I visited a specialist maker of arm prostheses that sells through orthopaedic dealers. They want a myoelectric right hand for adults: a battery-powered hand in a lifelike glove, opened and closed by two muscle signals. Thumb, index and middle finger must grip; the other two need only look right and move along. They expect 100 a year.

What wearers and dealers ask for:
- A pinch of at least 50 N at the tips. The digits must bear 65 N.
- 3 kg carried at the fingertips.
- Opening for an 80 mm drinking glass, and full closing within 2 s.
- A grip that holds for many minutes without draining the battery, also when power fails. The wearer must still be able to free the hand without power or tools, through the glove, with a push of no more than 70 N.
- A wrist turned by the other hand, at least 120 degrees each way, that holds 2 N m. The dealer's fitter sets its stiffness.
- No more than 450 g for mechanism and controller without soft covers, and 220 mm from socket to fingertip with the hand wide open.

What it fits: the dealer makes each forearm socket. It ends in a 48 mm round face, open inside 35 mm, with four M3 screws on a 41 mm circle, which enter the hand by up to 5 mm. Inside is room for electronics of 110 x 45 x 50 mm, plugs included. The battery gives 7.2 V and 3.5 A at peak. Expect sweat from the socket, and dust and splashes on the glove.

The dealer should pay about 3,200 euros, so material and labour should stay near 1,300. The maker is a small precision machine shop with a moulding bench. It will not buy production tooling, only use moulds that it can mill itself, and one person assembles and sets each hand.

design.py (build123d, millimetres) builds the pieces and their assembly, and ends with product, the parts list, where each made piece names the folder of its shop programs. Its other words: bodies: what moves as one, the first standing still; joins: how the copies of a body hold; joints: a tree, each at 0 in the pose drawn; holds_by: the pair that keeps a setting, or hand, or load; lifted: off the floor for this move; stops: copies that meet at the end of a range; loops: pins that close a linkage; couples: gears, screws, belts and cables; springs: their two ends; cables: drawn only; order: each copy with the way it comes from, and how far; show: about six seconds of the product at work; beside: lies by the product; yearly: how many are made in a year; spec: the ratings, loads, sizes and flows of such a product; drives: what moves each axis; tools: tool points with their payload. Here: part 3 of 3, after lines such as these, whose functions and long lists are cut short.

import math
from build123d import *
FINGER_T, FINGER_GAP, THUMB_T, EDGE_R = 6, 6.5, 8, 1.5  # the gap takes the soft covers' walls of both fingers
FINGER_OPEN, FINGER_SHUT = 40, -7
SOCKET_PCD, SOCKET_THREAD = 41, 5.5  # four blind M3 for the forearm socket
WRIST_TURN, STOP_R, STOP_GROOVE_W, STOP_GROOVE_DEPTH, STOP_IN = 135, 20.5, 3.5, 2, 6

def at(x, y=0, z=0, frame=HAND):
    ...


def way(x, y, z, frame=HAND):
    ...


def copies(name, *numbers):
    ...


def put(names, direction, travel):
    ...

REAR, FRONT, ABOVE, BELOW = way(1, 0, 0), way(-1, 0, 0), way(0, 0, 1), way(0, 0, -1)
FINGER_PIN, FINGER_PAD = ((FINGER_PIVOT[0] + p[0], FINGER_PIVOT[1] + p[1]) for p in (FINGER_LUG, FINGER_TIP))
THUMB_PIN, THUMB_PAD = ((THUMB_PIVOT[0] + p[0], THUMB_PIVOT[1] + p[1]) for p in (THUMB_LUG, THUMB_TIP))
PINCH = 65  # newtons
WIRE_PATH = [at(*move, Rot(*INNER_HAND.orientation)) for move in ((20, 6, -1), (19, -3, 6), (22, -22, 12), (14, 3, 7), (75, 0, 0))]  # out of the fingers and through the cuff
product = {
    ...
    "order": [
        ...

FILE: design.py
        {"group": "signal board", "steps": [{"put": ["Signal board-1"]}, put(["Fitting socket-1", "Electrode socket-1"], [0, 0, 1], 3), put("Bridge socket-1", [0, 0, -1], 3)]},
        {"group": "controller", "steps": [
            {"put": ["Driver board-1"]}, put(["Sensor socket-2", "Motor socket-1", "Switch socket-1", "Bridge header-1"], [0, 0, 1], 3), put(copies("Spacer", 1, 2, 3, 4), [0, 0, 1], 8), put(copies("Leg", 1, 2, 3, 4), [0, 0, -1], 8),
            put("@signal board", [0, 0, 1], 8), put(copies("Top standoff", 1, 2, 3, 4), [0, 0, 1], 8), put(["Sensor plug-1", "Motor plug-1"], [-1, 0, 0], 9)]},
        {"group": "inner hand", "steps": [{"put": ["Inner hand-1"]}, {"put": ["Finger wire-1"], "path": WIRE_PATH}]},
        {"put": ["Lower plate-1"]}, put(["Post-1", "Post-2", "Thumb post-1"], ABOVE, 8), put(copies("Post screw", 1, 2, 3), BELOW, 12),
        put("@drive", ABOVE, 24), put(copies("Case screw", 1, 2), BELOW, 10),
        put("Upper plate-1", ABOVE, 8), put([*copies("Post screw", 4, 5, 6), *copies("Case screw", 3, 4)], ABOVE, 12),
        put("@wrist", REAR, 14), put("Lug screw-1", BELOW, 16), put("Lug screw-2", ABOVE, 16),
        put("Board pad-1", ABOVE, 14), put("@palm board", ABOVE, 14), put("Board clamp-1", ABOVE, 12), put(["Clamp screw-1", "Clamp screw-2", "Board screw-1"], ABOVE, 16),
        put("@controller", [0, 0, 1], 40), put(["Cable clip-1", "Cable tie-1"], [0, 0, 1], 20), put("Anchor tie-1", way(0, 1, 0), 12),
        put("@inner hand", [0, 0, 1], 60), put("Glove-1", [0, 0, 1], 60),
    ],
    "beside": ["Inner hand-1", "Glove-1"],
    "show": [{"move": {"grip": FINGER_OPEN}, "seconds": 1.3}, {"move": {"grip": FINGER_SHUT}, "seconds": 1.5}, {"move": {"wrist": WRIST_TURN}, "seconds": 0.9},
             {"move": {"grip": FINGER_OPEN, "wrist": -WRIST_TURN / 2}, "seconds": 1.5}, {"move": {"grip": 0, "wrist": 0}, "seconds": 1.3}],
    "spec": {"grams": 370, "volts": 7.2, "mates": [["Socket ring-1", f"PCD {SOCKET_PCD}"]],
             "loads": [{"on": "Thumb-1", "newtons": PINCH, "way": way(0.5, 0.85, 0), "at": at(*THUMB_PAD)},
                       *({"on": finger, "newtons": PINCH / 2, "way": way(-0.6, -0.8, 0), "at": at(*FINGER_PAD, side * (FINGER_GAP + FINGER_T) / 2)} for finger, side in (("Finger-1", -1), ("Finger-2", 1)))]},
}
